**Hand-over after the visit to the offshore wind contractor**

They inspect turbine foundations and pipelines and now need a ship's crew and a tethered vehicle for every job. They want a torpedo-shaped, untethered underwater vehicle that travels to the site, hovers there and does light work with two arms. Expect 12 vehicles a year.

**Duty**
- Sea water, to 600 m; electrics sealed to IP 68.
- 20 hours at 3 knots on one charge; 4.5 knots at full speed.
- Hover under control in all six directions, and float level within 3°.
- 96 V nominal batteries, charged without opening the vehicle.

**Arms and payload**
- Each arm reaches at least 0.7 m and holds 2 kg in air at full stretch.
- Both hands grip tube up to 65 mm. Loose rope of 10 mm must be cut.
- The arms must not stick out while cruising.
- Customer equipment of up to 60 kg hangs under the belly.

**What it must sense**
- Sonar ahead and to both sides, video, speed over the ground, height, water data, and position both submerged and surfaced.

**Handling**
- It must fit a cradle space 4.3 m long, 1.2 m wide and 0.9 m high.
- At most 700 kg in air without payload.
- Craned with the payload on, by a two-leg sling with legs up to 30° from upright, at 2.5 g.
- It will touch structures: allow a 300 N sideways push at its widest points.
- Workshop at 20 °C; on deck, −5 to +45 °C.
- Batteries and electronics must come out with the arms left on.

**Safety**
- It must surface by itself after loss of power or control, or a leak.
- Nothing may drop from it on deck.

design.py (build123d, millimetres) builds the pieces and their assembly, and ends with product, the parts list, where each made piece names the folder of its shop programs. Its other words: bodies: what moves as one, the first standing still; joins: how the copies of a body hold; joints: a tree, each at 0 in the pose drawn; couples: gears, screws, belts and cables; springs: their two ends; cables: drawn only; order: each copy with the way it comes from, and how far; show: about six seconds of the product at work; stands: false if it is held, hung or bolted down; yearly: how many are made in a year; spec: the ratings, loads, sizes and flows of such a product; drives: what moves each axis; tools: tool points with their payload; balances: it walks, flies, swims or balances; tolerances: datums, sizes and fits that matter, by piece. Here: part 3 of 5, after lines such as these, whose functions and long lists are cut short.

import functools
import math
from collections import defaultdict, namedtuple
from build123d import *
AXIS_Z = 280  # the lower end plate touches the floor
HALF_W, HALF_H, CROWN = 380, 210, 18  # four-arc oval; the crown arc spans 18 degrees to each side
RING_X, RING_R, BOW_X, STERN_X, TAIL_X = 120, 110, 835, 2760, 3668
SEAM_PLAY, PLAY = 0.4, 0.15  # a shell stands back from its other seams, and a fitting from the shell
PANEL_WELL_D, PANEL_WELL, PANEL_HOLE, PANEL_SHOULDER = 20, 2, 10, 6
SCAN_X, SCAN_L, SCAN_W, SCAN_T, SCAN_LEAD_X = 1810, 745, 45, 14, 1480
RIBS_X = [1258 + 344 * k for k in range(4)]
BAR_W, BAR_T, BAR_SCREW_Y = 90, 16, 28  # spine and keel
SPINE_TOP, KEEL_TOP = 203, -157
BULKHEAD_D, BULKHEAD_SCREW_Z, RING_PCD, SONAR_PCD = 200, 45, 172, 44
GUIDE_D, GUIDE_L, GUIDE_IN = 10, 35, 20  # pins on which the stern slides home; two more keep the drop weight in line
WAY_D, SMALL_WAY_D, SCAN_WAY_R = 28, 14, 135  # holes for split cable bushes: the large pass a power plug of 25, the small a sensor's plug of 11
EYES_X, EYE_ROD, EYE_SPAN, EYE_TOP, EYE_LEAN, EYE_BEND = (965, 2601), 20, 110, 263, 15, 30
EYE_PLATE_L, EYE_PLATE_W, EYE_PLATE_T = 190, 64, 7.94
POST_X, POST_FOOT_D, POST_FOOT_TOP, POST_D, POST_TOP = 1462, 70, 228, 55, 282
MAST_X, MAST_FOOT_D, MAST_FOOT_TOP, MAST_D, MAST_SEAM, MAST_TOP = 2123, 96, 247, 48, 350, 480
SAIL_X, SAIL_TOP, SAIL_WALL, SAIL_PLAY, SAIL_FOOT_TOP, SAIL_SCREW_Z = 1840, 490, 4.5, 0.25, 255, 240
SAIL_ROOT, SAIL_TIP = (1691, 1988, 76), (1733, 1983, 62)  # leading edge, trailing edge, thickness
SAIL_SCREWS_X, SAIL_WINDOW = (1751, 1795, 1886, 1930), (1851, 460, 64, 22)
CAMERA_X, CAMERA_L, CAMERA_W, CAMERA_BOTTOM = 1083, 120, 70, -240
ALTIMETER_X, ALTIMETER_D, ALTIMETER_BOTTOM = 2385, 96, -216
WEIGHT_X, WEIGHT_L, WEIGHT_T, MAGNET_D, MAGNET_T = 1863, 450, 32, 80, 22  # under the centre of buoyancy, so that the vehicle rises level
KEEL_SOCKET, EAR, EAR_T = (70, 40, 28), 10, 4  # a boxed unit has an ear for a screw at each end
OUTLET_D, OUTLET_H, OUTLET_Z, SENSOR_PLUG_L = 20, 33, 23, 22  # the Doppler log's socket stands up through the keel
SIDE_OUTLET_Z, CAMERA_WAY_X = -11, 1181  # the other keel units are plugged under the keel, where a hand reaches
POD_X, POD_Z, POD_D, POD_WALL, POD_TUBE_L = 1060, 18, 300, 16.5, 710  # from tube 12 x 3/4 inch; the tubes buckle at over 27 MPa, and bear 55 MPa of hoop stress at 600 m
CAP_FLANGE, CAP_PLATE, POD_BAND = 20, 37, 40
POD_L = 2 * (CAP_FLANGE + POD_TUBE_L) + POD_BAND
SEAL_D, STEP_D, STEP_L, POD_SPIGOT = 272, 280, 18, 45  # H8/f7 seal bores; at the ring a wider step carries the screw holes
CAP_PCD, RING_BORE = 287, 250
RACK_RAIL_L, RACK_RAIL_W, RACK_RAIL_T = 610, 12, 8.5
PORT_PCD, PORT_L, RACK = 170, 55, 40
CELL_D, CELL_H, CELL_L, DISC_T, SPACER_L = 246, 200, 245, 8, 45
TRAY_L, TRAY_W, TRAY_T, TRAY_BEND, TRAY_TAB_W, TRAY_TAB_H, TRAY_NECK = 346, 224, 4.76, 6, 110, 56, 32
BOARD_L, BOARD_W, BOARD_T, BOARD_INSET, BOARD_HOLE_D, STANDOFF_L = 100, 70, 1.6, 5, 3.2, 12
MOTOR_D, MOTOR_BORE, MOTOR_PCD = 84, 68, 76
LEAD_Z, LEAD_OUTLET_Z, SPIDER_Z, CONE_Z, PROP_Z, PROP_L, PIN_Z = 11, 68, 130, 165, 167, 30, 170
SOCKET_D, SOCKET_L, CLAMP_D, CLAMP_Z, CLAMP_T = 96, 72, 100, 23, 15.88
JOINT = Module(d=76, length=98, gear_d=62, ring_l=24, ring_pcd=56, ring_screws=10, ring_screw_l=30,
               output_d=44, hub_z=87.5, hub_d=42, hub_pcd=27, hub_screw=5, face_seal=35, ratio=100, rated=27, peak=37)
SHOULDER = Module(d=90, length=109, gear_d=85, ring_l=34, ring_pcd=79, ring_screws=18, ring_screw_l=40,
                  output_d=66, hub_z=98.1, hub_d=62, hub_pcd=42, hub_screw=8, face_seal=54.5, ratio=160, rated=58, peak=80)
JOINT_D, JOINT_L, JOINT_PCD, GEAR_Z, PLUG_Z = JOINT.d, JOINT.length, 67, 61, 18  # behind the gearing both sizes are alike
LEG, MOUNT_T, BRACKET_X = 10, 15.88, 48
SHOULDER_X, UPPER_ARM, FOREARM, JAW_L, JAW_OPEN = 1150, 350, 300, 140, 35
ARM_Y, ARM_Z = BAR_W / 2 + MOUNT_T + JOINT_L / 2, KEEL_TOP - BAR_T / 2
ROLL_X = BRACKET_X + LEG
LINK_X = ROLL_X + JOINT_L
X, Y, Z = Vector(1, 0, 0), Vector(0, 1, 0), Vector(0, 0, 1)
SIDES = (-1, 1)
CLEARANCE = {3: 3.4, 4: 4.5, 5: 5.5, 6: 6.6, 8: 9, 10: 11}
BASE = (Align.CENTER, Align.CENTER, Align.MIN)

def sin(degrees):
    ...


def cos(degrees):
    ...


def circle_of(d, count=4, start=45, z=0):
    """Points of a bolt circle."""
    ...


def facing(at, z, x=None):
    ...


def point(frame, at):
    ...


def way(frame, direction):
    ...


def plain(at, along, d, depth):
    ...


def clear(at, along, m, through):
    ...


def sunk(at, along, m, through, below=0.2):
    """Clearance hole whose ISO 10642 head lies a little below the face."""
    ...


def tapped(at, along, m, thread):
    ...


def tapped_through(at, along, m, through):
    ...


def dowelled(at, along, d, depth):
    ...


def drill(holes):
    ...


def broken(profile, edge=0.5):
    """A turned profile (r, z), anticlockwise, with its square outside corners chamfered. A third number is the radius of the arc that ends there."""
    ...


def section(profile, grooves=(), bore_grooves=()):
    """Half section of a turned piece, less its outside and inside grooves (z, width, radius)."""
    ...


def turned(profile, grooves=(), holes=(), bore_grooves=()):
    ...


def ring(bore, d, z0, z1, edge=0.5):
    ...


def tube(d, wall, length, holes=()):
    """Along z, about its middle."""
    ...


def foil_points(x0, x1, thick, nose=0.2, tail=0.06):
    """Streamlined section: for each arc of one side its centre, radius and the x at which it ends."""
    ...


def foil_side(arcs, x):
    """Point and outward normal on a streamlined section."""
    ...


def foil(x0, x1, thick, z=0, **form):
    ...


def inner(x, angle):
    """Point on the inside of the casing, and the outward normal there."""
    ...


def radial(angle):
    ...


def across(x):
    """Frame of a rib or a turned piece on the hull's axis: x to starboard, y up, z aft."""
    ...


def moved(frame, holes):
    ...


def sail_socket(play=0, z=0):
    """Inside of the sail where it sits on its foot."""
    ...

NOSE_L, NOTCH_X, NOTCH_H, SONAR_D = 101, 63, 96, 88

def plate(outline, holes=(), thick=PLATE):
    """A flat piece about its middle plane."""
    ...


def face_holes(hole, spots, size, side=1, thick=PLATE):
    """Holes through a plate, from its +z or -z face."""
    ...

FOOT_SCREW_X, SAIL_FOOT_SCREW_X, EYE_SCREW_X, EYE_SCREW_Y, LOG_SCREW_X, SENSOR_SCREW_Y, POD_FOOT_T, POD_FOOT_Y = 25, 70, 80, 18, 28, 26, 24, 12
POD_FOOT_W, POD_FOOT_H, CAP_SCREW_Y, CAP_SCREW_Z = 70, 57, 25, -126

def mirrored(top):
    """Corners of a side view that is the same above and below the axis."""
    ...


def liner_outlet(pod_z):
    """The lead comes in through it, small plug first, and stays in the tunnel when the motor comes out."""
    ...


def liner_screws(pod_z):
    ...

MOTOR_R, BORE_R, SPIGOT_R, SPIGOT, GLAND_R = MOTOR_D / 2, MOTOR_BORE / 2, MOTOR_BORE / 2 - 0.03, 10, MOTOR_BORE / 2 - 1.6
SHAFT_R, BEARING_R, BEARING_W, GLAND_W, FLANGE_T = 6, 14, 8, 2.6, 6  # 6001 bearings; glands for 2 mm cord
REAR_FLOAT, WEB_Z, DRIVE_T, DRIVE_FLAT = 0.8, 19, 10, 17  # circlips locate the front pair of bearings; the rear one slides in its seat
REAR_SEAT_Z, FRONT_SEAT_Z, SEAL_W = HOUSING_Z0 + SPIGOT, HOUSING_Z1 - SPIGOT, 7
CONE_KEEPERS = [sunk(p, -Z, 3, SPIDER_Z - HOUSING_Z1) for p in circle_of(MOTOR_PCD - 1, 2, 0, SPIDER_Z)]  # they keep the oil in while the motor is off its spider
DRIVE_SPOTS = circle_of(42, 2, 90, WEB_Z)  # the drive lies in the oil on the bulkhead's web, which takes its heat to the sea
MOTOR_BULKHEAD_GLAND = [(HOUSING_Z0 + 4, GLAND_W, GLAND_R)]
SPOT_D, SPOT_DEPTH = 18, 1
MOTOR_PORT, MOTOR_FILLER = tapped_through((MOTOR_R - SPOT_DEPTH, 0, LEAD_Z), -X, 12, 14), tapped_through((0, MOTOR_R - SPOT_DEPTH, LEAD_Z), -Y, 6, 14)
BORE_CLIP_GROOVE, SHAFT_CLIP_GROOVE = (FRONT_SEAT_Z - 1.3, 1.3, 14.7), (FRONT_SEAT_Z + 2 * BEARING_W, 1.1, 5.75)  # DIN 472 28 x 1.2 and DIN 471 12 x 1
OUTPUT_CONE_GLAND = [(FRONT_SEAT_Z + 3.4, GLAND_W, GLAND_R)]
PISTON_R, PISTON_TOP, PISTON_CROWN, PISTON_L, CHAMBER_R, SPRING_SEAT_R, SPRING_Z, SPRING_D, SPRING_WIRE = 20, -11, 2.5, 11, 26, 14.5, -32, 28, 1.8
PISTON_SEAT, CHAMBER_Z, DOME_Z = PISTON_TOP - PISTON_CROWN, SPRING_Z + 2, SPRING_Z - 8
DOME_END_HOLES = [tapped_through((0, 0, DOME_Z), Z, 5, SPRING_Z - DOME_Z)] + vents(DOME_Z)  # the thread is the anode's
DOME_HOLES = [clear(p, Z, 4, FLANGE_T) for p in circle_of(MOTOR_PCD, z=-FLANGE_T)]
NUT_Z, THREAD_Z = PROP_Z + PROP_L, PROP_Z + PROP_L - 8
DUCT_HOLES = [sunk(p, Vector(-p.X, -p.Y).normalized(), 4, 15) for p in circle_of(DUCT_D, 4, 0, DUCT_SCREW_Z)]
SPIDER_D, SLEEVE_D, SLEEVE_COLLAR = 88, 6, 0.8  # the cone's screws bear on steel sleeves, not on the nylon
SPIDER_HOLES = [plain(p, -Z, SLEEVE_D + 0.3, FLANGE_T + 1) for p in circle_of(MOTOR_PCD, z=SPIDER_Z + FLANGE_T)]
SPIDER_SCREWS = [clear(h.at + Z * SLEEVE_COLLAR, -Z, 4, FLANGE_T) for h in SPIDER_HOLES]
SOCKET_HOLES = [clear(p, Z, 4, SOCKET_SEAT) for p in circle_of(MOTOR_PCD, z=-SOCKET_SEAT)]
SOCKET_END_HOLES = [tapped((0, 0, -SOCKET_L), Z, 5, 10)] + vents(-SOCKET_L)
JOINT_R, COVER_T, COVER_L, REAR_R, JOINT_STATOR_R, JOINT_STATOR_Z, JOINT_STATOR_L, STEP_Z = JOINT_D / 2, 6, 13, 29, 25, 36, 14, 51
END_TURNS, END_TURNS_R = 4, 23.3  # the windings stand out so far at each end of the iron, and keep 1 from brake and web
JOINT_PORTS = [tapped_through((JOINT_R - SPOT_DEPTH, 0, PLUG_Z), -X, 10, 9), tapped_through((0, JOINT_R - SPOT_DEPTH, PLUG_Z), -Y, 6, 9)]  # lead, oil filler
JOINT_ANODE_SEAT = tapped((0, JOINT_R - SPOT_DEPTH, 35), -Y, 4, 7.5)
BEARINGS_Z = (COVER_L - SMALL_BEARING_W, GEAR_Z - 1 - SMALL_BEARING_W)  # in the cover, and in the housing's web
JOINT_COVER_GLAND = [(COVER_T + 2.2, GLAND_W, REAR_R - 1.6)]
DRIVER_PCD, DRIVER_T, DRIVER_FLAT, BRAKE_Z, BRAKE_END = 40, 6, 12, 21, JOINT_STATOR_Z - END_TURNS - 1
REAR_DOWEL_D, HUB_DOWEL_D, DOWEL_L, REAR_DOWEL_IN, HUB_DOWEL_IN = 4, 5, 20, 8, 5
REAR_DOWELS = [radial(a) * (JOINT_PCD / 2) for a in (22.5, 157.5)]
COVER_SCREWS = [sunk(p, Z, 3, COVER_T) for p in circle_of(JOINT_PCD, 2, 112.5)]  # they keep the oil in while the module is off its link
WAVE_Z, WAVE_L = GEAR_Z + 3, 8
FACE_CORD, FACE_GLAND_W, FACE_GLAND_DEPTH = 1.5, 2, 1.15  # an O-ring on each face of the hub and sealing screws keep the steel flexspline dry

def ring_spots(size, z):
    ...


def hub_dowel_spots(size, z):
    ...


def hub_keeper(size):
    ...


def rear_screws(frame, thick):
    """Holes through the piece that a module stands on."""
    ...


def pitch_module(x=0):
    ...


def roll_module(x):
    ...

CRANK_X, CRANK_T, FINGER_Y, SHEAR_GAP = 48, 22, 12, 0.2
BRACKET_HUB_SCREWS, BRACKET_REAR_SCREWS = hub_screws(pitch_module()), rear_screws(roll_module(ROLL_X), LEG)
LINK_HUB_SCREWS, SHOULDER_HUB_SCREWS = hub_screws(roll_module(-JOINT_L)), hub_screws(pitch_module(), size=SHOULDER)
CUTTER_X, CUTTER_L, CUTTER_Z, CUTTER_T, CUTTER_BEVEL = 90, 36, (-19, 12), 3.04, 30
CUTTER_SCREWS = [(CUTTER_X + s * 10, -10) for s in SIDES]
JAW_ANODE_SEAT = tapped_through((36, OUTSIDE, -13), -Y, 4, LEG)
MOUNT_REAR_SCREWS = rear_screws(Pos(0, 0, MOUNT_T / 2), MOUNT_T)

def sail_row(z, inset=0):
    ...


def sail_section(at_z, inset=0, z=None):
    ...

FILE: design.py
def sail_screws():
    arcs = foil_points(*sail_row(SAIL_SCREW_Z), tail=0.08)
    seats = [foil_side(arcs, x) for x in SAIL_SCREWS_X]
    return [sunk((p.X, s * p.Y, SAIL_SCREW_Z), (-n.X, -s * n.Y, 0), 4, 9, below=0.4) for p, n in seats for s in SIDES]


SAIL_SCREWS = sail_screws()


def sail_skin():
    x, z, length, height = SAIL_WINDOW
    with BuildPart() as sail:
        loft([sail_section(HALF_H + PLAY), sail_section(SAIL_TOP)], ruled=True)
        loft([sail_section(SAIL_FOOT_TOP, SAIL_WALL), sail_section(SAIL_TOP, SAIL_WALL)], ruled=True, mode=Mode.SUBTRACT)
        extrude(sail_socket(0, SAIL_FOOT_TOP), SAIL_FOOT_TOP - HALF_H, dir=-Z, mode=Mode.SUBTRACT)
        with BuildSketch(Plane.XZ), Locations((x, z)):
            RectangleRounded(length, height, 4)
        extrude(amount=SAIL_ROOT[2], both=True, mode=Mode.SUBTRACT)
        drill(SAIL_SCREWS)
    return sail.part


SAIL_SPLIT, SAIL_LAP = 350, 8  # two sections with a glued lap fit the printer


def sail_part(mode, play):
    with BuildPart() as below:
        Box(2 * STERN_X, HALF_W, SAIL_SPLIT, align=BASE)
        loft([sail_section(z, SAIL_WALL / 2 + play) for z in (SAIL_SPLIT - 1, SAIL_SPLIT + SAIL_LAP - play)], ruled=True)
    with BuildPart() as part:
        add(sail_skin())
        add(below.part, mode=mode)
    return part.part


def make_lower_sail():
    return sail_part(Mode.INTERSECT, SAIL_PLAY)


def make_upper_sail():
    return sail_part(Mode.SUBTRACT, 0)


CAP_ROWS = (((1760, 1928, 46), 503), ((1798, 1858, 22), 510))


def make_sail_cap():
    with BuildPart() as cap:
        loft([sail_section(SAIL_TOP), *(foil(*row, z, tail=0.08) for row, z in CAP_ROWS)], ruled=True)
        extrude(sail_section(SAIL_TOP, SAIL_WALL + SAIL_PLAY), 10, dir=-Z)
        drill([plain((1835, -40, 498), Y, 8, 80), plain((1835, 0, SAIL_TOP - 10), Z, 5, 17)])  # air vent
    return cap.part


STEM, STEM_L = 16, 14  # M16 stems of the antennas and the transducer, with a socket in their end; a lead's plug passes the tapped hole


def foot_holes(x, height, half):
    return [tapped_through((x, 0, height), -Z, STEM, height)] + [tapped((x + s * half, 0, 0), Z, 6, 16) for s in SIDES]


SAIL_FOOT_H = SAIL_FOOT_TOP - SPINE_TOP
SAIL_FOOT_HOLES = foot_holes(SAIL_X, SAIL_FOOT_H, SAIL_FOOT_SCREW_X)
SAIL_FOOT_PILOTS = [plain(h.at + h.along * (SAIL_WALL + SAIL_PLAY) - Z * SPINE_TOP, h.along, 3.2, 13) for h in SAIL_SCREWS]


def make_sail_foot():
    with BuildPart() as foot:
        extrude(sail_socket(SAIL_PLAY), SAIL_FOOT_H, dir=Z)
        drill(SAIL_FOOT_HOLES + SAIL_FOOT_PILOTS)
    return foot.part


def deck_foot(d, top):
    return broken([(0, 0), (d / 2, 0), (d / 2, top - SPINE_TOP), (0, top - SPINE_TOP)], 2), (), foot_holes(0, top - SPINE_TOP, FOOT_SCREW_X)


def make_mast_foot():
    return turned(*deck_foot(MAST_FOOT_D, MAST_FOOT_TOP))


def make_post_foot():
    return turned(*deck_foot(POST_FOOT_D, POST_FOOT_TOP))


EYE_RISE = EYE_TOP - SPINE_TOP - EYE_PLATE_T / 2
EYE_SCREWS = face_holes(sunk, [(s * EYE_SCREW_X, t * EYE_SCREW_Y) for s in SIDES for t in SIDES], 8, 1, EYE_PLATE_T)


def make_lifting_eye():
    shoulder = EYE_SPAN / 2 - EYE_RISE * math.tan(math.radians(EYE_LEAN))
    with BuildPart() as eye:
        with BuildLine(Plane.XZ) as path:
            FilletPolyline((-EYE_SPAN / 2, 0), (-shoulder, EYE_RISE), (shoulder, EYE_RISE), (EYE_SPAN / 2, 0), radius=EYE_BEND)
        with BuildSketch(Plane((-EYE_SPAN / 2, 0, 0), z_dir=(sin(EYE_LEAN), 0, cos(EYE_LEAN)))):
            Circle(EYE_ROD / 2)
        sweep(path=path.wire())
    return eye.part


def eye_plate_outline():
    with BuildSketch() as outline:
        RectangleRounded(EYE_PLATE_L, EYE_PLATE_W, 10)
        with Locations([(s * (EYE_SPAN / 2 - 0.4), 0) for s in SIDES]):
            SlotOverall(EYE_ROD + 2.6, EYE_ROD + 0.04, mode=Mode.SUBTRACT)
    return outline.sketch


def make_eye_plate():
    return plate(eye_plate_outline(), EYE_SCREWS, EYE_PLATE_T)


# ---------------------------------------------------------------- pressure pod

POD_R, SEAL_R, STEP_R, POD_FIT, POD_GLAND_W = POD_D / 2, SEAL_D / 2, STEP_D / 2, 0.05, 4.8
POD_SCREW_Z, POD_GLANDS_Z, CAP_BORE_R, POD_BORE_R = 10, (25, 35), 120, POD_R - POD_WALL
RACK_R = RING_BORE / 2 - 0.7  # four rails in each tube carry on the ring's bore, so the rack draws out aft on the rear cap
seal_end = [(SEAL_R, POD_SPIGOT + 2), (POD_BORE_R + 1, POD_SPIGOT + 2), (POD_BORE_R, POD_SPIGOT + 3)]
cap_end = [(SEAL_R + 1.2, 0), (SEAL_R, 4), *seal_end]
ring_end = [(STEP_R + 0.5, 0), (STEP_R, 0.5), (STEP_R, STEP_L), (SEAL_R + 1.2, STEP_L), (SEAL_R, STEP_L + 4), *seal_end]
POD_TUBE = [cap_end[0], (POD_R - 1, 0), (POD_R, 1), (POD_R, POD_TUBE_L - 1), (POD_R - 1, POD_TUBE_L), *[(r, POD_TUBE_L - z) for r, z in ring_end], *cap_end[:0:-1]]
POD_RING_SCREWS = [sunk(p, Vector(-p.X, -p.Y).normalized(), 6, POD_R - STEP_R + 1) for p in circle_of(POD_D, z=POD_TUBE_L - POD_SCREW_Z)]
POD_CAP_SCREWS = [clear(p, Z, 6, CAP_FLANGE) for p in circle_of(CAP_PCD, 6, 0)]  # along the axis, clear of the foam
POD_TUBE_HOLES = POD_RING_SCREWS + [tapped(h.at, Z, 6, 17) for h in POD_CAP_SCREWS]


def pod_spigot(z0, step=False):
    root = ((STEP_R - POD_FIT, 0), (STEP_R - POD_FIT, STEP_L - 1), (SEAL_R - POD_FIT, STEP_L - 1)) if step else ((SEAL_R - POD_FIT, 0),)
    return [(r, z0 + z) for r, z in (*root, (SEAL_R - POD_FIT, POD_SPIGOT - 2), (SEAL_R - 1, POD_SPIGOT))]


def pod_glands(z0, out=1):
    return [(z0 + out * (z + POD_GLAND_W / 2) - POD_GLAND_W / 2, POD_GLAND_W, SEAL_R - 3.2) for z in POD_GLANDS_Z]


def spigot_taps(z):
    return [tapped(p, Vector(-p.X, -p.Y).normalized(), 6, 8) for p in circle_of(STEP_D - 2 * POD_FIT, z=z)]


POD_CAP = broken([(0, 0), (POD_R, 0), (POD_R, CAP_FLANGE), *pod_spigot(CAP_FLANGE), (CAP_BORE_R, CAP_FLANGE + POD_SPIGOT), (CAP_BORE_R, CAP_PLATE), (0, CAP_PLATE)], 1)
PORT_ANGLES, RELIEF_PORT = range(15, 360, 30), tapped_through((0, 108, 0), Z, 10, CAP_PLATE)
CAP_ANODE_SEAT = tapped((0, 0, 0), Z, 8, 16)  # it also takes the eye bolt that draws the rack
CAP_OUTER_HOLES = ([tapped_through(p, Z, 16, CAP_PLATE) for p in circle_of(PORT_PCD, len(PORT_ANGLES), PORT_ANGLES[0])] + [RELIEF_PORT]
                   + [tapped((s * CAP_SCREW_Y, CAP_SCREW_Z, 0), Z, 6, 14) for s in SIDES] + POD_CAP_SCREWS
                   + [tapped_through(p, Z, 6, CAP_FLANGE) for p in circle_of(CAP_PCD, 2, 30)]  # two of its screws jack the cap off here
                   + [CAP_ANODE_SEAT])
RACK_SPOTS = [Vector(s * RACK, t * RACK) for s in SIDES for t in SIDES]
# The tray's plug meets a socket on the front cap as the rack goes home. The gap takes the rack's scatter (3 each way) and the 1 by which the caps close at depth: 12 to 19 stay engaged.
DOCK, DOCK_NOSE, DOCK_GAP = (110, 36, 26), (76, 16, 20), 5
DOCK_SOCKET_H = POD_L - 2 * CAP_PLATE - SPACER_L - 3 * DISC_T - 4 * CELL_L - TRAY_L - DOCK_GAP
RACK_TAPS = [tapped(p + Z * CAP_PLATE, -Z, 8, 14) for p in RACK_SPOTS]
CAP_INNER_HOLES = RACK_TAPS + [tapped((s * (DOCK[0] - EAR) / 2, DOCK[2] / 2, CAP_PLATE), -Z, 4, 9) for s in SIDES]
ring_half = [(POD_R, POD_BAND / 2), *pod_spigot(POD_BAND / 2, step=True), (RING_BORE / 2, POD_BAND / 2 + POD_SPIGOT)]
POD_RING = broken([(r, -z) for r, z in ring_half[::-1]] + ring_half, 1)
POD_RING_GLANDS = [g for s in SIDES for g in pod_glands(s * POD_BAND / 2, s)]
POD_RING_HOLES = [h for s in SIDES for h in spigot_taps(s * (POD_BAND / 2 + POD_SCREW_Z))]


def make_pod_tube():
    return turned(POD_TUBE, holes=POD_TUBE_HOLES)


def make_pod_cap():
    return turned(POD_CAP, pod_glands(CAP_FLANGE), CAP_OUTER_HOLES + CAP_INNER_HOLES)


def make_pod_ring():
    return turned(POD_RING, POD_RING_GLANDS, POD_RING_HOLES)


def make_rack_rail():
    """Bonded into the tube, with a ramp at each end."""
    with BuildPart() as rail:
        with BuildSketch(Plane.XZ):
            Polygon((0, 0), (RACK_RAIL_L, 0), (RACK_RAIL_L - RACK_RAIL_T, RACK_RAIL_T), (RACK_RAIL_T, RACK_RAIL_T), align=None)
        extrude(amount=RACK_RAIL_W / 2, both=True)
    return rail.part


def rack_disc_outline():
    with BuildSketch() as disc:
        Circle(RACK_R)
        with Locations([(0, s * (CELL_H / 2 + 30)) for s in SIDES]):
            RectangleRounded(100, 62, 6, mode=Mode.SUBTRACT)
        with Locations(RACK_SPOTS):
            Circle(4.2, mode=Mode.SUBTRACT)
    return disc.sketch


def make_rack_disc():
    return plate(rack_disc_outline(), thick=DISC_T)


SPACER = (16, 3.5)


def make_rack_spacer():
    return tube(*SPACER, SPACER_L)


# Units on the tray: length, width, height, the side that they stand on (1 is the top), and their place.
UNITS = {"Mission computer": (150, 100, 50, 1, (115, 55)), "Inertial unit": (90, 90, 56, 1, (240, 55)), "Network switch": (170, 26, 40, 1, (145, -12)), "Blower": (50, 26, 40, 1, (262, -12)),
         "Main fuse": (66, 30, 28, -1, (90, 8)), "Charge fuse": (66, 30, 28, -1, (90, 58)), "Main contactor": (66, 50, 46, -1, (90, -56)), "Contactor": (66, 50, 46, -1, (175, -56)),
         "Converter": (66, 80, 24, -1, (175, 30)), "Fuse block": (50, 190, 26, -1, (256, 0)), "Precharge relay": (56, 24, 28, -1, (90, -97)), "Precharge resistor": (76, 24, 16, -1, (185, -97)),
         "Battery monitor": (76, 30, 24, -1, (90, 93)), "Insulation monitor": (84, 30, 24, -1, (178, 93)), "Release battery": (90, 34, 22, -1, (327, 0))}
UNIT_TURNS = defaultdict(int, {"Release battery": 90})
DOCK_X, TRAY_SLOT_X, TRAY_SLOT = TRAY_L - DOCK[1] / 2, 299, (16, 150)  # leads change sides through the slot
BOARDS_AT = {"Control board": (95, -72), "Sensor power board": (235, -72)}
BOARD_Z = STANDOFF_L - TRAY_T
PLUG_ROW, PLUG_END, WAY_PITCH = 27, 42, 11.5
FRONT_WAYS = {"starboard side-scan": 15, "transducer": 45, "camera": 75, "sonar": 105, "satellite antenna": 135, "port side-scan": 165, "water probe": 225, "Doppler log": 285}  # their ports on the front cap
REAR_WAYS = {"radio": 45, "altimeter": 195, "payload": 255}
SERIAL = ("transducer", "satellite antenna", "water probe", "altimeter")  # each on an RS-232 port of the computer; the others each have a port of the Ethernet switch
SENSOR_WAYS = (*FRONT_WAYS, *REAR_WAYS, "inertial unit", "switch")
PLUGS = {"Control board": {"supply": (PLUG_END, 0), "computer": (-20, PLUG_ROW), "bus": (0, PLUG_ROW), "contactor": (20, PLUG_ROW), "release": (-20, -PLUG_ROW), "stop": (20, -PLUG_ROW),
                           "front leak": (-PLUG_END, 16), "rear leak": (-PLUG_END, 4), "precharge": (32, -PLUG_ROW), "insulation": (10, -PLUG_ROW), "contact": (32, PLUG_ROW),
                           "depth": (-31, -PLUG_ROW), "reserve": (-10, -PLUG_ROW)},
         "Sensor power board": {"supply": (-PLUG_END, 0), **{name: (WAY_PITCH * (k % 7 - 3), PLUG_ROW * (1 if k >= 7 else -1)) for k, name in enumerate(SENSOR_WAYS)}}}
BOARD_HOLES = [Vector(s * (BOARD_L / 2 - BOARD_INSET), t * (BOARD_W / 2 - BOARD_INSET)) for s in SIDES for t in SIDES]
TRAY_TAPS = ([tapped_through(Vector(at) + p, -Z, 4, TRAY_T) for name, (length, _, _, _, at) in UNITS.items() for p in circle_of(length - EAR, 2, UNIT_TURNS[name])]
             + [tapped_through((DOCK_X, s * (DOCK[0] - EAR) / 2, 0), -Z, 4, TRAY_T) for s in SIDES])
STANDOFF_D = 4.2
SHOE_X, SHOE_L, SHOE_T, SHOE_SCREW_Y = 315, 24, 5.5, TRAY_W / 2 - 6
SHOE_RIM, SHOE_TIP_Y = 10, 72
SHOE_SCREW = [clear((0, SHOE_SCREW_Y, -TRAY_T - SHOE_T), Z, 4, SHOE_T)]
TRAY_HOLES = (TRAY_TAPS + [plain(p + Vector(at), -Z, STANDOFF_D, TRAY_T + 1) for at in BOARDS_AT.values() for p in BOARD_HOLES]
              + [tapped_through((SHOE_X, s * SHOE_SCREW_Y, 0), -Z, 4, TRAY_T) for s in SIDES])

TRAY_SCREWS = [clear((TRAY_T, s * RACK, -RACK), -X, 8, TRAY_T) for s in SIDES]


def tray_outline(start):
    with BuildSketch() as outline:
        Polygon(*mirrored([(start, TRAY_TAB_W / 2), (TRAY_NECK - 10, TRAY_TAB_W / 2), (TRAY_NECK + 4, TRAY_W / 2), (TRAY_L, TRAY_W / 2)]), align=None)
        fillet([v for v in outline.vertices() if v.X > TRAY_NECK], 6)
        with Locations((TRAY_SLOT_X, 0)):
            RectangleRounded(*TRAY_SLOT, 6, mode=Mode.SUBTRACT)
    return outline.sketch


def make_tray():
    outer = TRAY_BEND + TRAY_T
    with BuildPart() as tray:
        extrude(tray_outline(outer), TRAY_T, dir=-Z)
        with BuildSketch(Plane.XZ):
            with Locations((outer, -outer)):
                Circle(outer)
                Circle(TRAY_BEND, mode=Mode.SUBTRACT)
                Rectangle(outer, outer, align=(Align.MAX, Align.MIN), mode=Mode.INTERSECT)
            with Locations((0, -outer)):
                Rectangle(TRAY_T, TRAY_TAB_H - outer, align=(Align.MIN, Align.MAX))
        extrude(amount=TRAY_TAB_W / 2, both=True)
        drill(TRAY_HOLES + TRAY_SCREWS)
    return tray.part


def make_tray_shoe():
    """Carries the tray's free end on the pod's rails."""
    with BuildPart() as shoe:
        with BuildSketch(Plane.YZ):
            Circle(RACK_R)
            Circle(RACK_R - SHOE_RIM, mode=Mode.SUBTRACT)
            with Locations((SHOE_TIP_Y, 0)):
                Rectangle(POD_R, POD_D, align=(Align.MIN, Align.CENTER), mode=Mode.INTERSECT)
            with Locations((SHOE_SCREW_Y - 6, -TRAY_T)):
                Rectangle(18, SHOE_T, align=(Align.MIN, Align.MAX))
            with Locations((TRAY_W / 2 + 0.4, 0)):
                Rectangle(4, 60, align=(Align.MIN, Align.CENTER))
        extrude(amount=SHOE_L / 2, both=True)
        drill(SHOE_SCREW)
    return shoe.part


def board():
    with BuildPart() as piece:
        with BuildSketch():
            Rectangle(BOARD_L, BOARD_W)
            with Locations(BOARD_HOLES):
                Circle(BOARD_HOLE_D / 2, mode=Mode.SUBTRACT)
        extrude(amount=BOARD_T)
    return piece.part


def make_control_board():
    return board()


def make_sensor_power_board():
    return board()


# ---------------------------------------------------------------- bought parts

HEADS = {3: (5.5, 2.5), 4: (7, 3), 5: (8.5, 4), 6: (10, 5), 8: (13, 6)}  # ISO 4762 head and key


def socket_screw(profile, top, key, depth):
    with BuildPart() as screw:
        revolve(section(profile), Axis.Z)
        with BuildSketch(Plane.XY.offset(top)):
            RegularPolygon(key / 2, 6, major_radius=False)
        extrude(amount=-depth, mode=Mode.SUBTRACT)
    return screw.part


def make_cap_screw(m, length):
    head, key = HEADS[m]
    return socket_screw([(0, -length), (m / 2, -length), (m / 2, 0), (head / 2, 0), (head / 2, m), (0, m)], m, key, 0.55 * m)


def make_countersunk_screw(m, length):
    return socket_screw([(0, -length), (m / 2, -length), (m / 2, -0.62 * m), (1.12 * m, 0), (0, 0)], 0, {3: 2, 4: 2.5, 5: 3, 6: 4, 8: 5}[m], 0.44 * m)


PANEL_GRIP, PANEL_THREAD = 4, 10


def make_panel_screw(shoulder=True):
    """Its shoulder seats on the frame, so the head holds a panel without pinching it."""
    r, tip = PANEL_SHOULDER / 2, -PANEL_GRIP - PANEL_THREAD
    neck = [(2.5, -PANEL_GRIP), (r, -PANEL_GRIP), (r, 0)] if shoulder else [(2.5, 0)]
    return socket_screw([(0, tip), (2.5, tip), *neck, (7.5, 0), (7.5, 1), (6, 1.6), (0, 1.6)], 1.6, 3, 3)


def make_sleeve():
    return turned([(2.15, -FLANGE_T), (SLEEVE_D / 2, -FLANGE_T), (SLEEVE_D / 2, 0), (4.5, 0), (4.5, SLEEVE_COLLAR), (2.15, SLEEVE_COLLAR)])


def make_circlip(bore, d, thick, taper=0):
    with BuildPart() as clip:
        with BuildSketch():
            Circle(d / 2)
            with Locations((taper, 0)):
                Circle(bore / 2, mode=Mode.SUBTRACT)
            Rectangle(d, d / 6, align=(Align.MIN, Align.CENTER), mode=Mode.SUBTRACT)
        extrude(amount=thick)
    return clip.part


def make_pan_screw(d, length, head=5.5, high=2.4):
    return turned([(0, -length), (d / 2, -length), (d / 2, 0), (head / 2, 0), (head / 2, high / 2), (head / 3, high), (0, high)])


def make_oil_plug():
    return socket_screw([(0, -8), (3, -8), (3, 0), (5.5, 0), (5.5, 2), (4.5, 3), (0, 3)], 3, 4, 2.5)


def make_nut(m, flats, high, collar=0):
    with BuildPart() as nut:
        with BuildSketch():
            RegularPolygon(flats / 2, 6, major_radius=False)
        extrude(amount=high)
        if collar:
            Cylinder(0.45 * flats, high + collar, align=BASE)
        Cylinder(m / 2, 4 * high, mode=Mode.SUBTRACT)
    return nut.part


def make_ring(bore, d, z0, z1):
    return turned(ring(bore, d, z0, z1, 0.4))


def make_rod(d, length):
    with BuildPart() as rod:
        with BuildSketch():
            Circle(d / 2)
        extrude(amount=length)
    return rod.part


def make_o_ring(bore, cord):
    with BuildPart() as seal:
        Torus((bore + cord) / 2, cord / 2)
    return seal.part


def make_shaft_seal(bore, seat):
    d = seat + 0.1
    return turned(broken([(bore / 2, 0), (bore / 2 + 1.5, 0), (bore / 2 + 2, 4.5), (d / 2 - 2, 4.5), (d / 2 - 2, 0), (d / 2, 0), (d / 2, SEAL_W), (bore / 2 + 0.6, SEAL_W), (bore / 2, 2)], 0.4))


def make_diaphragm():
    """It rolls between the piston and the chamber's wall."""
    fold, wall, crown = PISTON_TOP - 4, CHAMBER_R - 0.1, PISTON_TOP + 1
    return turned([(0, PISTON_TOP), (PISTON_R, PISTON_TOP), (PISTON_R, fold), (wall, fold, 3), (wall, -1.5), (BORE_R - 0.5, -1.5), (BORE_R - 0.5, 0), (wall - 1, 0), (wall - 1, fold),
                   (PISTON_R + 1, fold, -2), (PISTON_R + 1, crown), (0, crown)])


def make_oil_spring():
    return turned(ring(SPRING_D - 2 * SPRING_WIRE, SPRING_D, 0, PISTON_SEAT - SPRING_Z, 1))


def make_guide_pin():
    return turned(broken([(0, 0), (GUIDE_D / 2, 0), (GUIDE_D / 2, GUIDE_L), (0, GUIDE_L)], 1))


def make_joint_stator():
    z0, z1, bore = JOINT_STATOR_Z, JOINT_STATOR_Z + JOINT_STATOR_L, 15.5
    end = lambda z, out: [(bore + 1, z), (bore + 1, z + out), (END_TURNS_R, z + out), (END_TURNS_R, z), (JOINT_STATOR_R - 0.025, z)]
    return turned(broken([(bore, z0), *end(z0, -END_TURNS), *end(z1, END_TURNS)[::-1], (bore, z1)], 0.6))


def make_plug(m, stem, flats, body, length):
    """A bulkhead connector with its mated plug; the stem points to -z."""
    with BuildPart() as plug:
        revolve(section([(0, -stem), (m / 2, -stem), (m / 2, 0), (body / 2, 0), (body / 2, 0.75 * length), (0.35 * body, length), (0, length)]), Axis.Z)
        with BuildSketch():
            RegularPolygon(flats / 2, 6, major_radius=False)
        extrude(amount=m / 2.5)
    return plug.part


PLUG_R, PLUG_W, ELBOW_H, ELBOW_L, ELBOW_NOSE, ELBOW_D = 51, 18, 15, 30, 9, 14
ELBOW_SOCKET = tapped((ELBOW_NOSE, 0, ELBOW_H), -X, 10, 7)


def make_motor_connector():
    """A swivel elbow, whose socket faces along x."""
    with BuildPart() as elbow:
        revolve(section([(0, -10), (6, -10), (6, 0), (8.5, 0), (8.5, 5), (7.5, 5), (7.5, ELBOW_H + 7.5), (0, ELBOW_H + 7.5)]), Axis.Z)
        with BuildSketch(Plane.YZ), Locations((0, ELBOW_H)):
            Circle(ELBOW_D / 2)
        extrude(amount=ELBOW_NOSE)
        drill([ELBOW_SOCKET])
    return elbow.part


def make_motor_plug():
    """Moulded on the lead; it passes the bushes in the liners and the cross tube."""
    length = ELBOW_L - ELBOW_NOSE
    return turned([(0, -6), (5, -6), (5, 0), (ELBOW_D / 2, 0), (ELBOW_D / 2, length - 6), (5.5, length), (0, length)])


DRIVE_SCREWS = [clear(p - Z * DRIVE_T, Z, 3, DRIVE_T) for p in DRIVE_SPOTS]


def make_thruster_drive():
    with BuildPart() as drive:
        with BuildSketch(Plane.XY.offset(WEB_Z - DRIVE_T)):
            Circle(27)
            Rectangle(2 * DRIVE_FLAT, MOTOR_D, mode=Mode.INTERSECT)
        extrude(amount=DRIVE_T)
        drill(DRIVE_SCREWS)
    return drive.part


def make_joint_plug(last=False):
    """A swivel penetrator with a tee, for the hose that comes and the hose that goes on. The last joint of a chain has an elbow, with one port."""
    with BuildPart() as plug:
        revolve(section([(0, -8), (5, -8), (5, 0), (7.5, 0), (7.5, 7), *([(5, 7), (5, 12), (0, 12)] if last else [(0, 7)])]), Axis.Z)
        with Locations((0, 0, PLUG_R - JOINT_R + SPOT_DEPTH)):
            if last:
                Cylinder(6.5, PLUG_W, rotation=(0, 90, 0))
            else:
                Box(PLUG_W, PLUG_W, 14)
        chamfer(plug.faces().sort_by(Axis.X if last else Axis.Z)[0 if last else -1].edges(), 1)
    return plug.part


DRIVER_Z, BRAKE_WAY = BRAKE_Z - DRIVER_T, (20, -10)
DRIVER_SCREWS = [sunk(p, Z, 3, DRIVER_T) for p in circle_of(DRIVER_PCD, 2, 90, DRIVER_Z)]
BRAKE_TAPS = [tapped(p, Z, 3, 6) for p in circle_of(DRIVER_PCD, 2, 90, BRAKE_Z)]


def make_joint_driver():
    """It rides on the brake. Its sockets lie in the flat, open to the fingers until the cover goes on."""
    with BuildPart() as driver:
        revolve(section(ring(17.5, 52, DRIVER_Z, BRAKE_Z)), Axis.Z)
        split(bisect_by=Plane.YZ.offset(DRIVER_FLAT), keep=Keep.BOTTOM)
        drill(DRIVER_SCREWS)
    return driver.part


def make_brake():
    return turned(ring(28, 2 * REAR_R - 0.05, BRAKE_Z, BRAKE_END, 0.4), holes=[*BRAKE_TAPS, plain((*BRAKE_WAY, BRAKE_Z), Z, 6, 11)])  # way for the motor's lead


def gear_screws(size):
    return [clear(p, -Z, 3, size.ring_l) for p in ring_spots(size, GEAR_Z + size.ring_l)]


def gear_taps(size):
    return [tapped(p, -Z, size.hub_screw, 11)._replace(depth=11.2) for p in circle_of(size.hub_pcd, z=size.hub_z)] + [tapped((0, 0, size.hub_z - 3), -Z, 4, 8)]


def make_gear_ring(size):
    return turned(ring(size.output_d, size.gear_d - 0.03, GEAR_Z, GEAR_Z + size.ring_l), holes=gear_screws(size))


def make_gear_output(size):
    r, face, floor = size.output_d / 2, size.hub_z, WAVE_Z + WAVE_L + 1
    return turned([(r - 4, GEAR_Z + 2), (r - 0.03, GEAR_Z + 2), (r - 0.03, face), (6, face), (6, face - 3), (0, face - 3), (0, floor), (r - 4, floor)],
                  holes=gear_taps(size) + [dowelled(p, -Z, HUB_DOWEL_D, HUB_DOWEL_IN + 0.5) for p in hub_dowel_spots(size, face)])


def make_wave_generator(size):
    return make_ring(8.04, size.output_d - 8.1, WAVE_Z, WAVE_Z + WAVE_L)


def make_cable_bush(hole):
    return turned([(hole / 2 - 2.5, -10), (hole / 2 - 0.1, -10), (hole / 2 - 0.1, 0), (hole / 2 + 2, 0), (hole / 2 + 2, 2), (hole / 2 - 2.5, 2)])


def make_battery():
    with BuildPart() as battery:
        with BuildSketch():
            Circle(CELL_D / 2)
            Rectangle(CELL_D, CELL_H, mode=Mode.INTERSECT)
            with Locations(RACK_SPOTS):
                Circle(4.25, mode=Mode.SUBTRACT)
        extrude(amount=CELL_L)
        with Locations((0, CELL_H / 2, CELL_L / 2)):
            Box(40, 30, 30)  # terminals and data socket, on top
    return battery.part


def make_unit(length, width, height):
    with BuildPart() as unit:
        Box(length - 2 * EAR, width, height, align=BASE)
        chamfer(unit.faces().sort_by(Axis.Z)[-1].edges(), 2)
        Box(length, width, EAR_T, align=BASE)
        drill(unit_holes(length))
    return unit.part


def unit_holes(length):
    return [clear((s * (length - EAR) / 2, 0, EAR_T), -Z, 4, EAR_T) for s in SIDES]


def make_dock_plug():
    with BuildPart() as plug:
        add(make_unit(*DOCK))
        with Locations((0, -DOCK[1] / 2, DOCK[2] / 2)):
            Box(DOCK_NOSE[0], DOCK_NOSE[2], DOCK_NOSE[1], align=(Align.CENTER, Align.MAX, Align.CENTER))
        chamfer(plug.faces().sort_by(Axis.Y)[0].edges(), 3)
    return plug.part


def make_dock_socket():
    with BuildPart() as socket:
        add(make_unit(*DOCK[:2], DOCK_SOCKET_H))
        with Locations((0, 0, DOCK_SOCKET_H - DOCK_NOSE[2])):
            Box(DOCK_NOSE[0] + 1, DOCK_NOSE[1] + 1, DOCK_SOCKET_H, align=BASE, mode=Mode.SUBTRACT)
    return socket.part


LEAK_PROBE, LEAK_PROBE_R, SPIGOT_END = (20, 10, 5), 127, CAP_FLANGE + POD_SPIGOT  # on each cap's rim, 1.5 over the tube's floor


def make_leak_probe():
    with BuildPart() as probe:
        Box(*LEAK_PROBE, align=BASE)
    return probe.part


SWITCH = (50, 24, 16)
KEEL_BOTTOM, SENSOR_SEAT, LOG_SEAM_X = KEEL_TOP - BAR_T, 12, -30
LOG_TAPS = [tapped((s * LOG_SCREW_X, 0, 0), -Z, 6, 11) for s in SIDES]
SENSOR_SCREWS = [clear((0, s * SENSOR_SCREW_Y, -SENSOR_SEAT), Z, 6, SENSOR_SEAT) for s in SIDES]


def plug_socket(at, along):
    return tapped(at, along, 8, 7)


def outlet(out, reach, z=SIDE_OUTLET_Z):
    return plug_socket(Z * z + out * (reach - 2), -out)


OUTLETS = {"Doppler log": outlet(Y, OUTLET_D / 2, OUTLET_Z), "Camera": outlet(X, CAMERA_L / 2), "Altimeter": outlet(-Y, ALTIMETER_D / 2), "Release magnet": outlet(X, MAGNET_D / 2)}


def keel_fittings(name):
    """A socket, and the holes for the screws."""
    socket, log = OUTLETS[name], name == "Doppler log"
    if log:
        Cylinder(OUTLET_D / 2, OUTLET_H, align=BASE)
    else:
        with Locations([h.at for h in SENSOR_SCREWS]):
            Cylinder(5.5, 100, align=(Align.CENTER, Align.CENTER, Align.MAX), mode=Mode.SUBTRACT)
    with Locations(facing(socket.at, -socket.along)):
        Cylinder(6, 3, align=BASE, mode=Mode.SUBTRACT)
    drill([socket, *(LOG_TAPS if log else SENSOR_SCREWS)])


def make_round_sensor(name, d, bottom, taper, rise, seam=None):
    h = bottom - KEEL_BOTTOM
    with BuildPart() as sensor:
        revolve(section([(0, h), (d / 2 - taper, h), (d / 2, h + rise), (d / 2, 0), (0, 0)]), Axis.Z)
        if seam:
            with Locations([(seam, s * math.sqrt(d * d / 4 - seam ** 2), h / 2) for s in SIDES]):
                Cylinder(1.5, -h, mode=Mode.SUBTRACT)
        keel_fittings(name)
    return sensor.part


def make_camera():
    with BuildPart() as camera:
        Box(CAMERA_L, CAMERA_W, KEEL_BOTTOM - CAMERA_BOTTOM, align=(Align.CENTER, Align.CENTER, Align.MAX))
        fillet(camera.edges().filter_by(Axis.Z), 6)
        with Locations([(s * 30, 0, CAMERA_BOTTOM - KEEL_BOTTOM) for s in SIDES]):
            Cylinder(20, 4, mode=Mode.SUBTRACT)
        keel_fittings("Camera")
    return camera.part


def make_sensor_plug():
    return turned([(0, -6), (4, -6), (4, 0), (5.5, 0), (5.5, SENSOR_PLUG_L - 6), (4, SENSOR_PLUG_L), (0, SENSOR_PLUG_L)])


SONAR_TAPS = [tapped(p, Z, 5, 11) for p in circle_of(SONAR_PCD)]


def make_forward_sonar():
    with BuildPart() as sonar:
        with BuildSketch(Plane.XZ):
            with Locations((0, RING_X - 80)):
                Circle(80)
            with Locations((0, RING_X - NOTCH_X + 1)):
                Rectangle(130, RING_X, align=(Align.CENTER, Align.MIN), mode=Mode.INTERSECT)
        extrude(amount=40, both=True)
        fillet([e for e in sonar.edges().filter_by(GeomType.CIRCLE)], 8)
        Cylinder(39, RING_X - NOTCH_X + 1, align=BASE)
        drill(SONAR_TAPS)
    return sonar.part


SCAN_SCREWS = [sunk((x - SCAN_X, 0, SCAN_T), -Z, 6, SCAN_T) for x in RIBS_X[1:3]]
SCAN_SOCKET, STEM_SOCKET = plug_socket((SCAN_LEAD_X - SCAN_X, 0, 0), Z), plug_socket((0, 0, -STEM_L), Z)


def make_side_scan():
    with BuildPart() as array:
        with BuildSketch():
            Rectangle(SCAN_L - 90, SCAN_W)
            with Locations([(s * (SCAN_L / 2 - 45), 0) for s in SIDES]):
                Ellipse(45, SCAN_W / 2)
        extrude(amount=SCAN_T)
        drill([*SCAN_SCREWS, SCAN_SOCKET])
    return array.part


def make_antenna(d, height, edge, seam=None):
    return turned([(0, -STEM_L), (STEM / 2, -STEM_L), (STEM / 2, 0), (d / 2, 0), (d / 2, height - edge), (d / 2 - edge, height, edge), (0, height)],
                  [(seam, 2, d / 2 - 1)] if seam else (), [STEM_SOCKET])


# Each housing has zinc of its own, on a bare seat. The faces where its parts meet are bare too, so that it is one conductor.
ANODES = {"Anode": (50, 14, 8, 25), "Thruster anode": (38, 14, 5, 20), "Joint anode": (17, 6, 4, 12)}  # diameter, thickness, screw and its length


def anode_hole(name):
    _, thick, m, _ = ANODES[name]
    return [sunk((0, 0, thick), -Z, m, thick)]


def make_anode(name):
    d, thick = ANODES[name][:2]
    return turned([(0, 0), (d / 2, 0), (d / 2 - round(0.3 * thick), thick), (0, thick)], holes=anode_hole(name))


# ---------------------------------------------------------------- where the pieces go, and in which order

HULL, HERE, FLIP = Pos(0, 0, AXIS_Z), Location(), Rot(180, 0, 0)
HALVES = (HERE, FLIP)
SCREW_SIZE = {d: m for m, d in CLEARANCE.items()}
PLACES, BODIES, SCREWS = defaultdict(list), defaultdict(list, hull=[]), {}
JOINS, JOINTS, COUPLES, DRIVES, SPRINGS, TOOLS, CABLES, FRAMES, MODULES = [], [], [], [], [], [], [], {}, {}


def xyz(v):
    return [round(c, 4) + 0 for c in v]


def up(z):
    return Pos(0, 0, z)


def side(y):
    """Frame of a piece drawn in the side view: x aft, y up, z to port."""
    return Pos(0, y, 0) * Rot(90, 0, 0)


class Bench:
    """A sub-assembly in its own frame. 'come' leads from a piece's place to where it comes from."""

    def __init__(self, name, frame=HERE, body="hull"):
        self.name, self.frame, self.body, self.steps = name, frame, body, []

    def aside(self, name, body=None):
        return Bench(f"{self.name} {name}", self.frame, body or self.body)

    def place(self, piece, at=HERE, body=None):
        PLACES[piece].append(HULL * self.frame * at)
        copy = f"{piece}-{len(PLACES[piece])}"
        BODIES[body or self.body].append(copy)
        return copy

    def step(self, copies, come=None, **more):
        move = {"from": xyz(way(self.frame, come).normalized()), "travel": round(come.length)} if self.steps else {}
        self.steps.append({"put": copies, **move, **more})

    def put(self, piece, at=HERE, come=None, body=None, **joins):
        copy = self.place(piece, at, body)
        self.step([copy], come)
        JOINS.extend([copy, other, kind] for kind, other in joins.items())
        return copy

    def take(self, other, come=None):
        self.steps += [{"group": other.name, "steps": other.steps}]
        self.steps.append({"put": ["@" + other.name], **({"from": xyz(way(self.frame, come).normalized()), "travel": round(come.length)} if come else {})})

    def screw(self, holes, length, at=HERE, body=None, forming=False, sealing=False):
        """Machine screws are fitted with thread locker."""
        ways = defaultdict(list)
        for h in moved(at, holes):
            m = SCREW_SIZE[h.d]
            name = f"Plastic screw {m}x{length}" if forming else f"{'Countersunk' if h.sink else 'Cap'} {'sealing ' * sealing}screw M{m}x{length}"
            SCREWS[name] = (m, length)
            seat = h.at + h.along * (h.sink / 2 - 1.12 * m if h.sink else 0)
            ways[tuple(xyz(-h.along))].append(self.place(name, facing(seat, -h.along), body))
        for out, copies in ways.items():
            self.step(copies, Vector(out) * (length + 5))

    def inserts(self, seats, m, host, at=HERE):
        for h in moved(at, seats):
            self.put(f"Insert M{m}", facing(h.at, -h.along), h.along * -15, press=host)  # knurled and melted in

    def bushes(self, holes, host, at=HERE):
        for h in moved(at, holes):
            self.put("Cable bush" if h.d == WAY_D else "Small cable bush", facing(h.at, -h.along), h.along * -20, glue=host)

    def panel_screws(self, holes, at=HERE):
        ways = defaultdict(list)
        for h in moved(at, holes):
            ways[tuple(xyz(-h.along))].append(self.place("Panel screw" if h.d == PANEL_HOLE else "Panel clamp screw", facing(h.at, -h.along)))
        for out, copies in ways.items():
            self.step(copies, Vector(out) * 20)

    def plug(self, socket, at, piece="Sensor plug"):
        frame = at * facing(socket.at, -socket.along)
        self.put(piece, frame, way(frame, Z * 12))

    def anode(self, name, seat, at=HERE, body=None):
        frame = at * facing(seat.at, -seat.along)
        self.put(name, frame, way(frame, Z * 20), body)
        self.screw(anode_hole(name), ANODES[name][3], frame, body)

    def bearing(self, size, z, come, shaft, still, rotor):
        """Pressed on its shaft by the inner ring; the outer ring slides into its seat later."""
        outer, inner = self.place(f"Bearing {size} outer", up(z), still), self.place(f"Bearing {size} inner", up(z), rotor)
        self.step([outer, inner], come)
        JOINS.append([inner, shaft, "press"])
        return outer


def hinge(name, on, moves, frame, sense=1, **more):
    JOINTS.append({"name": name, "type": "hinge", "on": on, "moves": moves, "at": xyz((HULL * frame).position), "axis": xyz(way(frame, Z) * sense), **more})


def motor(name, frame, main=False):
    """An oil-filled direct drive, closed in itself; a spring keeps the oil over the sea's pressure."""
    FRAMES[name], rotor = frame, name + " propeller"
    pod = Bench(name + " motor", frame)
    housing = pod.put("Motor housing")
    stator = pod.put("Thruster stator", come=Z * -100, glue=housing)
    if main:
        pod.put("Motor ring", up(CLAMP_Z + CLAMP_T / 2), Z * 120)
    spindle = pod.aside("rotor", rotor)
    shaft = spindle.put("Propeller shaft")
    for k in (0, 1):
        spindle.bearing(6001, FRONT_SEAT_Z + k * BEARING_W, Z * 100, shaft, "hull", rotor)
    spindle.put("Shaft circlip", up(SHAFT_CLIP_GROOVE[0]), Z * 90)
    spindle.put("Wear sleeve", come=Z * 70, glue=shaft)
    nose = pod.aside("cone")
    cone = nose.put("Output cone")
    for at in (up(CONE_Z - 2 * SEAL_W), up(CONE_Z) * FLIP):
        nose.put("Shaft seal", at, Z * 20, press=cone)
    nose.put("Motor O-ring", up(OUTPUT_CONE_GLAND[0][0] + GLAND_W / 2), Z * -15)
    nose.take(spindle, Z * -110)
    nose.put("Bore circlip", up(FRONT_SEAT_Z - 1.2), Z * -100)
    magnets = nose.put("Thruster rotor", come=Z * -90, body=rotor, glue=shaft)
    nose.bearing(6001, REAR_SEAT_Z - BEARING_W, Z * -20, shaft, "hull", rotor)
    pod.take(nose, Z * 110)
    pod.screw(CONE_KEEPERS, 16)
    tail = pod.aside("bulkhead")
    tail.put("Motor bulkhead")
    tail.put("Motor O-ring", up(MOTOR_BULKHEAD_GLAND[0][0] + GLAND_W / 2), Z * 15)
    tail.put("Thruster drive", come=Z * -25)
    tail.screw(DRIVE_SCREWS, 16)
    tail.put("Motor connector", elbow_at(main), X * 20)
    tail.put("Oil plug", facing(MOTOR_FILLER.at, Y), Y * 20)
    pod.take(tail, Z * -30)
    pod.put("Diaphragm", come=Z * -20)
    pod.put("Piston", come=Z * -20)
    spring = pod.put("Oil spring", up(SPRING_Z), Z * -20)
    SPRINGS.append({"copy": spring, **{end: ["hull", xyz(point(HULL * frame, Z * z))] for end, z in (("from", SPRING_Z), ("to", PISTON_SEAT))}})
    pod.put("Motor socket" if main else "Motor dome", come=Z * -40)
    pod.screw(*((SOCKET_HOLES, 50) if main else (DOME_HOLES, 40)))
    pod.anode("Thruster anode", (SOCKET_END_HOLES if main else DOME_END_HOLES)[0])
    pod.put("Drive pin", facing((-12, 0, PIN_Z), X), X * 30, rotor, press=shaft)  # the propeller's closed slot keeps it in
    hinge(name, "hull", rotor, frame)
    DRIVES.append({"joint": name, "by": [stator, magnets], "rated": 3, "peak": 6, "speed": 6 * (2500 if main else 3000)})
    return pod


def elbow_at(main):
    return facing(MOTOR_PORT.at, X, -Z if main else Z)


def sleeved(name, frame, piece):
    vanes = Bench(name + " spider", frame)
    copy = vanes.put(piece)
    for h in SPIDER_HOLES:
        vanes.put("Sleeve", Pos(h.at), Z * 12, glue=copy)
    return vanes


def propel(bench, name, piece, at, travel):
    bench.screw(SPIDER_SCREWS, 25, at)
    bench.put(piece, at, Z * travel, name + " propeller")
    bench.put("Lock nut M8", at * up(NUT_Z), Z * travel, name + " propeller")


def main_thruster(name, frame, propeller):
    pod = motor(name, frame, main=True)
    pod.take(sleeved(name, frame, "Duct spider"), Z * 100)
    propel(pod, name, propeller, HERE, 60)
    pod.put("Duct", come=Z * 100)
    pod.screw(DUCT_HOLES, 25, forming=True)
    return pod


def tunnel(name, frame, piece, pod_z):
    """Only the spider stays in the tunnel. Propeller and four screws come out at one mouth, and the motor, on its lead's slack, at the other."""
    liner, at = Bench(name + " tunnel", frame), up(pod_z)
    copy = liner.put(piece)
    liner.bushes(liner_outlet(pod_z), copy)
    liner.take(sleeved(name, frame * at, "Tunnel spider"), Z * 260)
    liner.screw(liner_screws(pod_z), 20, forming=True)
    pod = motor(name, frame * at)
    pod.plug(ELBOW_SOCKET, elbow_at(False), "Motor plug")
    liner.take(pod, Z * -450)
    propel(liner, name, "Tunnel propeller", at, 220)
    return liner, copy


SHOULDER_PIECES = {"Joint housing": "Shoulder housing", "Joint hub": "Shoulder hub", "Circular spline": "Shoulder circular spline", "Flexspline": "Shoulder flexspline",
                   "Wave generator": "Shoulder wave generator", "Hub seal": "Shoulder hub seal", "Hub O-ring": "Shoulder hub O-ring"}


def module(name, frame, on, moves, limits, sense=1, size=JOINT, last=False, **more):
    """An oil-filled joint: frameless motor, brake, encoder and driver behind a strain-wave unit."""
    FRAMES[name], MODULES[name], rotor = frame, on, name + " rotor"
    own = lambda piece: piece if size == JOINT else SHOULDER_PIECES[piece]
    joint = Bench(name + " module", frame, on)
    housing = joint.put(own("Joint housing"))
    stator = joint.put("Joint stator", come=Z * -60, glue=housing)
    spindle = joint.aside("rotor", rotor)
    shaft = spindle.put("Joint shaft")
    magnets = spindle.put("Joint rotor", come=Z * 35, glue=shaft)
    locating = spindle.bearing(688, BEARINGS_Z[1], Z * 25, shaft, on, rotor)
    brake, disc = spindle.place("Brake", body=on), spindle.place("Brake disc")
    spindle.step([brake, disc], Z * -30)
    spindle.put("Joint driver", come=Z * -20, body=on)
    spindle.screw(DRIVER_SCREWS, 10, body=on)
    spindle.put("Encoder ring", come=Z * -20, glue=shaft)
    spindle.bearing(688, BEARINGS_Z[0], Z * -12, shaft, on, rotor)
    joint.take(spindle, Z * -70)
    gear = [joint.place(own(piece), body=body) for piece, body in (("Circular spline", on), ("Flexspline", moves), ("Wave generator", rotor))]
    joint.step(gear, Z * 55)
    joint.screw(gear_screws(size), size.ring_screw_l)
    joint.put(own("Hub seal"), up(size.length - 2 - SEAL_W), Z * 15, press=housing)
    for p in hub_dowel_spots(size, size.hub_z - HUB_DOWEL_IN):
        joint.put("Hub dowel", Pos(p), Z * 25, moves, press=gear[1])
    output = joint.aside("hub", moves)
    output.put(own("Joint hub"))
    for z, s in ((size.hub_z, -1), (size.length, 1)):
        output.put(own("Hub O-ring"), up(z - s * FACE_GLAND_DEPTH / 2), Z * 10 * s)
    joint.take(output, Z * 25)
    joint.screw(hub_keeper(size), 20, body=moves)
    for piece, hole in zip(("End plug" if last else "Joint plug", "Oil plug"), JOINT_PORTS):
        joint.put(piece, facing(hole.at, -hole.along, Z), hole.along * -15)
    joint.anode("Joint anode", JOINT_ANODE_SEAT)
    for p in REAR_DOWELS:
        joint.put("Cover dowel", Pos(p) * up(COVER_T + REAR_DOWEL_IN - DOWEL_L), Z * -15, press=housing)
    lid = joint.aside("cover")
    lid.put("Joint cover")
    lid.put("Joint O-ring", up(JOINT_COVER_GLAND[0][0] + GLAND_W / 2), Z * 12)
    joint.take(lid, Z * -25)
    joint.screw(COVER_SCREWS, 12)
    # Stator, magnets, brake, wave generator and the locating bearing are bonded with retaining compound; the rear bearing floats
    JOINS.extend([[gear[2], shaft, "glue"], [disc, shaft, "glue"], [brake, housing, "glue"], [locating, housing, "glue"]])
    hinge(name, on, moves, frame, sense, range=limits, **more)
    hinge(rotor, on, rotor, frame, sense)
    COUPLES.append({"follows": rotor, "drive": name, "ratio": -size.ratio, "between": [gear[2], gear[1]], "unit": True})
    DRIVES.append({"joint": name, "by": [stator, magnets], "rated": size.rated, "peak": size.peak, "speed": 20 if "rudder" in name else 30, "brake": True})
    return joint


def arm(hand, s):
    """The port arm is the starboard one, turned over. Only the starboard hand has a cutter."""
    frame = FRAMES[hand] = Pos(SHOULDER_X, s * ARM_Y, ARM_Z) * HALVES[s < 0]
    yoke, upper, fore, palm, jaw = (f"{hand} {link}" for link in ("yoke", "upper arm", "forearm", "hand", "finger"))
    elbow, knuckle, lowered = Pos(UPPER_ARM, 0, 0), Pos(UPPER_ARM + FOREARM, 0, 0), {"after": {hand + " shoulder": 60}}
    shoulder = module(hand + " shoulder", frame * pitch_module(), "hull", yoke, [0, 120], s, SHOULDER)
    shoulder.put("Shoulder mount", up(-MOUNT_T / 2), Z * -20)
    shoulder.screw(MOUNT_REAR_SCREWS, 30, up(-MOUNT_T / 2))

    def limb(name, at, root, link, length, bodies, roll, pitch):
        """A bracket, a roll module, a link and the pitch module at its end."""
        part = Bench(f"{hand} {name}", frame * at)
        part.put(root, body=bodies[0])
        part.take(module(f"{hand} {roll[0]}", frame * at * roll_module(ROLL_X), *bodies[:2], roll[1], s, **lowered), X * 30)
        part.screw(BRACKET_REAR_SCREWS, 25, body=bodies[0])
        part.put(link, Pos(LINK_X, 0, 0), X * 30, bodies[1])
        part.screw(LINK_HUB_SCREWS, 30, Pos(LINK_X, 0, 0), bodies[1], sealing=True)
        part.take(module(f"{hand} {pitch[0]}", frame * at * pitch_module(length), *bodies[1:], *pitch[1:], last=link == "Forearm", **lowered), Y * 120)
        part.screw(rear_screws(pitch_module(length), LEG), 25, body=bodies[1])
        return part

    whole = limb("arm", HERE, "Shoulder bracket", "Upper arm", UPPER_ARM, (yoke, upper, fore), ("swivel", [-90, 90]), ("elbow", [-90, 90], s))
    lower = limb("lower arm", elbow, "Joint bracket", "Forearm", FOREARM, (fore, palm, jaw), ("wrist", [-180, 180]), ("jaw", [0, JAW_OPEN]))
    pivot = Pos(FOREARM, 0, 0)
    lower.put("Jaw", pivot, Y * 80, jaw)
    lower.screw(BRACKET_HUB_SCREWS, 30, pivot, jaw, sealing=True)
    lower.anode("Joint anode", JAW_ANODE_SEAT, pivot, jaw)
    if s > 0:
        lower.put("Cutter blade", pivot * side(-FINGER_Y), Y * -60, jaw)
        lower.screw([clear((*p, CUTTER_T), -Z, 4, CUTTER_T) for p in CUTTER_SCREWS], 12, pivot * side(-FINGER_Y), jaw)
    whole.take(lower, Y * 120)
    whole.screw(BRACKET_HUB_SCREWS, 30, elbow, fore, sealing=True)
    whole.take(shoulder, Y * -120)
    whole.screw(SHOULDER_HUB_SCREWS, 30, body=yoke, sealing=True)
    TOOLS.append({"on": f"Forearm-{len(PLACES['Forearm'])}", "at": xyz(point(HULL * frame * knuckle, (JAW_L - 20, 0, 0))), "payload_kg": 2})
    return whole


POD = across(POD_X) * Pos(0, POD_Z, 0)
REAR_CAP = up(POD_L) * Rot(0, 180, 0)
RACK_Z = POD_L - CAP_PLATE - SPACER_L  # the rack stands on the rear cap
DISCS_Z = [RACK_Z - DISC_T - k * (2 * CELL_L + DISC_T) for k in range(3)]
CELLS_Z = [z - k * CELL_L for z in DISCS_Z[:2] for k in (1, 2)]
TRAY = Pos(POD_X + DISCS_Z[-1], 0, POD_Z) * Rot(0, 0, 180)
PORT_STEM, ROD_L, STUD_L = 30, 1080, 1890
FRONT_POWER = {"port lift": 195, "bow": 255, "arms": 315, "starboard lift": 345}  # ports that carry the 96 V bus and CAN
REAR_POWER = {"starboard main": 15, "port main": 135, "rudders": 165, "aft lift": 225, "stern": 315}
CHARGE_PORT, RELEASE_PORT, SWITCH_PORTS = 285, 345, {"Main switch": 75, "Magnetic switch": 105}  # on the rear cap
DOCK_SOCKET = Pos(0, DOCK[2] / 2, CAP_PLATE)

def pod_cap(name, frame, power, fitting):
    cap = Bench(name, frame)
    copy = cap.put("Pod cap")
    for z, width, _ in pod_glands(CAP_FLANGE):
        cap.put("Pod O-ring", up(z + width / 2), Z * 30)
    cap.step([cap.place("Pod connector" if angle in power else "Signal connector", facing(radial(angle) * (PORT_PCD / 2), -Z)) for angle in PORT_ANGLES], Z * -40)
    cap.put(fitting, facing(RELIEF_PORT.at, -Z), Z * -30)
    cap.anode("Anode", CAP_ANODE_SEAT)
    cap.put("Leak probe", Pos(0, -LEAK_PROBE_R, SPIGOT_END), Z * 20, glue=copy)
    return cap


def electronics():
    tray = Bench("electronics", TRAY)
    sheet = tray.put("Tray")
    for name, at in BOARDS_AT.items():
        posts = [tray.place("Standoff", Pos(p + Vector(*at, -TRAY_T))) for p in BOARD_HOLES]
        tray.step(posts, Z * -30)
        JOINS.extend([post, sheet, "press"] for post in posts)
        tray.put(name, Pos(*at, BOARD_Z), Z * 30)
        tray.screw([clear(p + Vector(*at, BOARD_Z + BOARD_T), -Z, 3, BOARD_T) for p in BOARD_HOLES], 8)
    frames = {name: (length, Pos(*at) * Rot(0, 0, UNIT_TURNS[name]) * (HERE if face > 0 else up(-TRAY_T) * FLIP)) for name, (length, _, _, face, at) in UNITS.items()}
    for name, (length, at) in {**frames, "Dock plug": (DOCK[0], Pos(DOCK_X, 0, 0) * Rot(0, 0, 90))}.items():
        tray.put(name, at, way(at, Z * 90))
        tray.screw(unit_holes(length), 8, at)
    for turn in (0, 180):
        shoe = Pos(SHOE_X, 0, 0) * Rot(0, 0, turn)
        tray.put("Tray shoe", shoe, way(shoe, Y * 30))
        tray.screw(SHOE_SCREW, 10, shoe)
    return tray
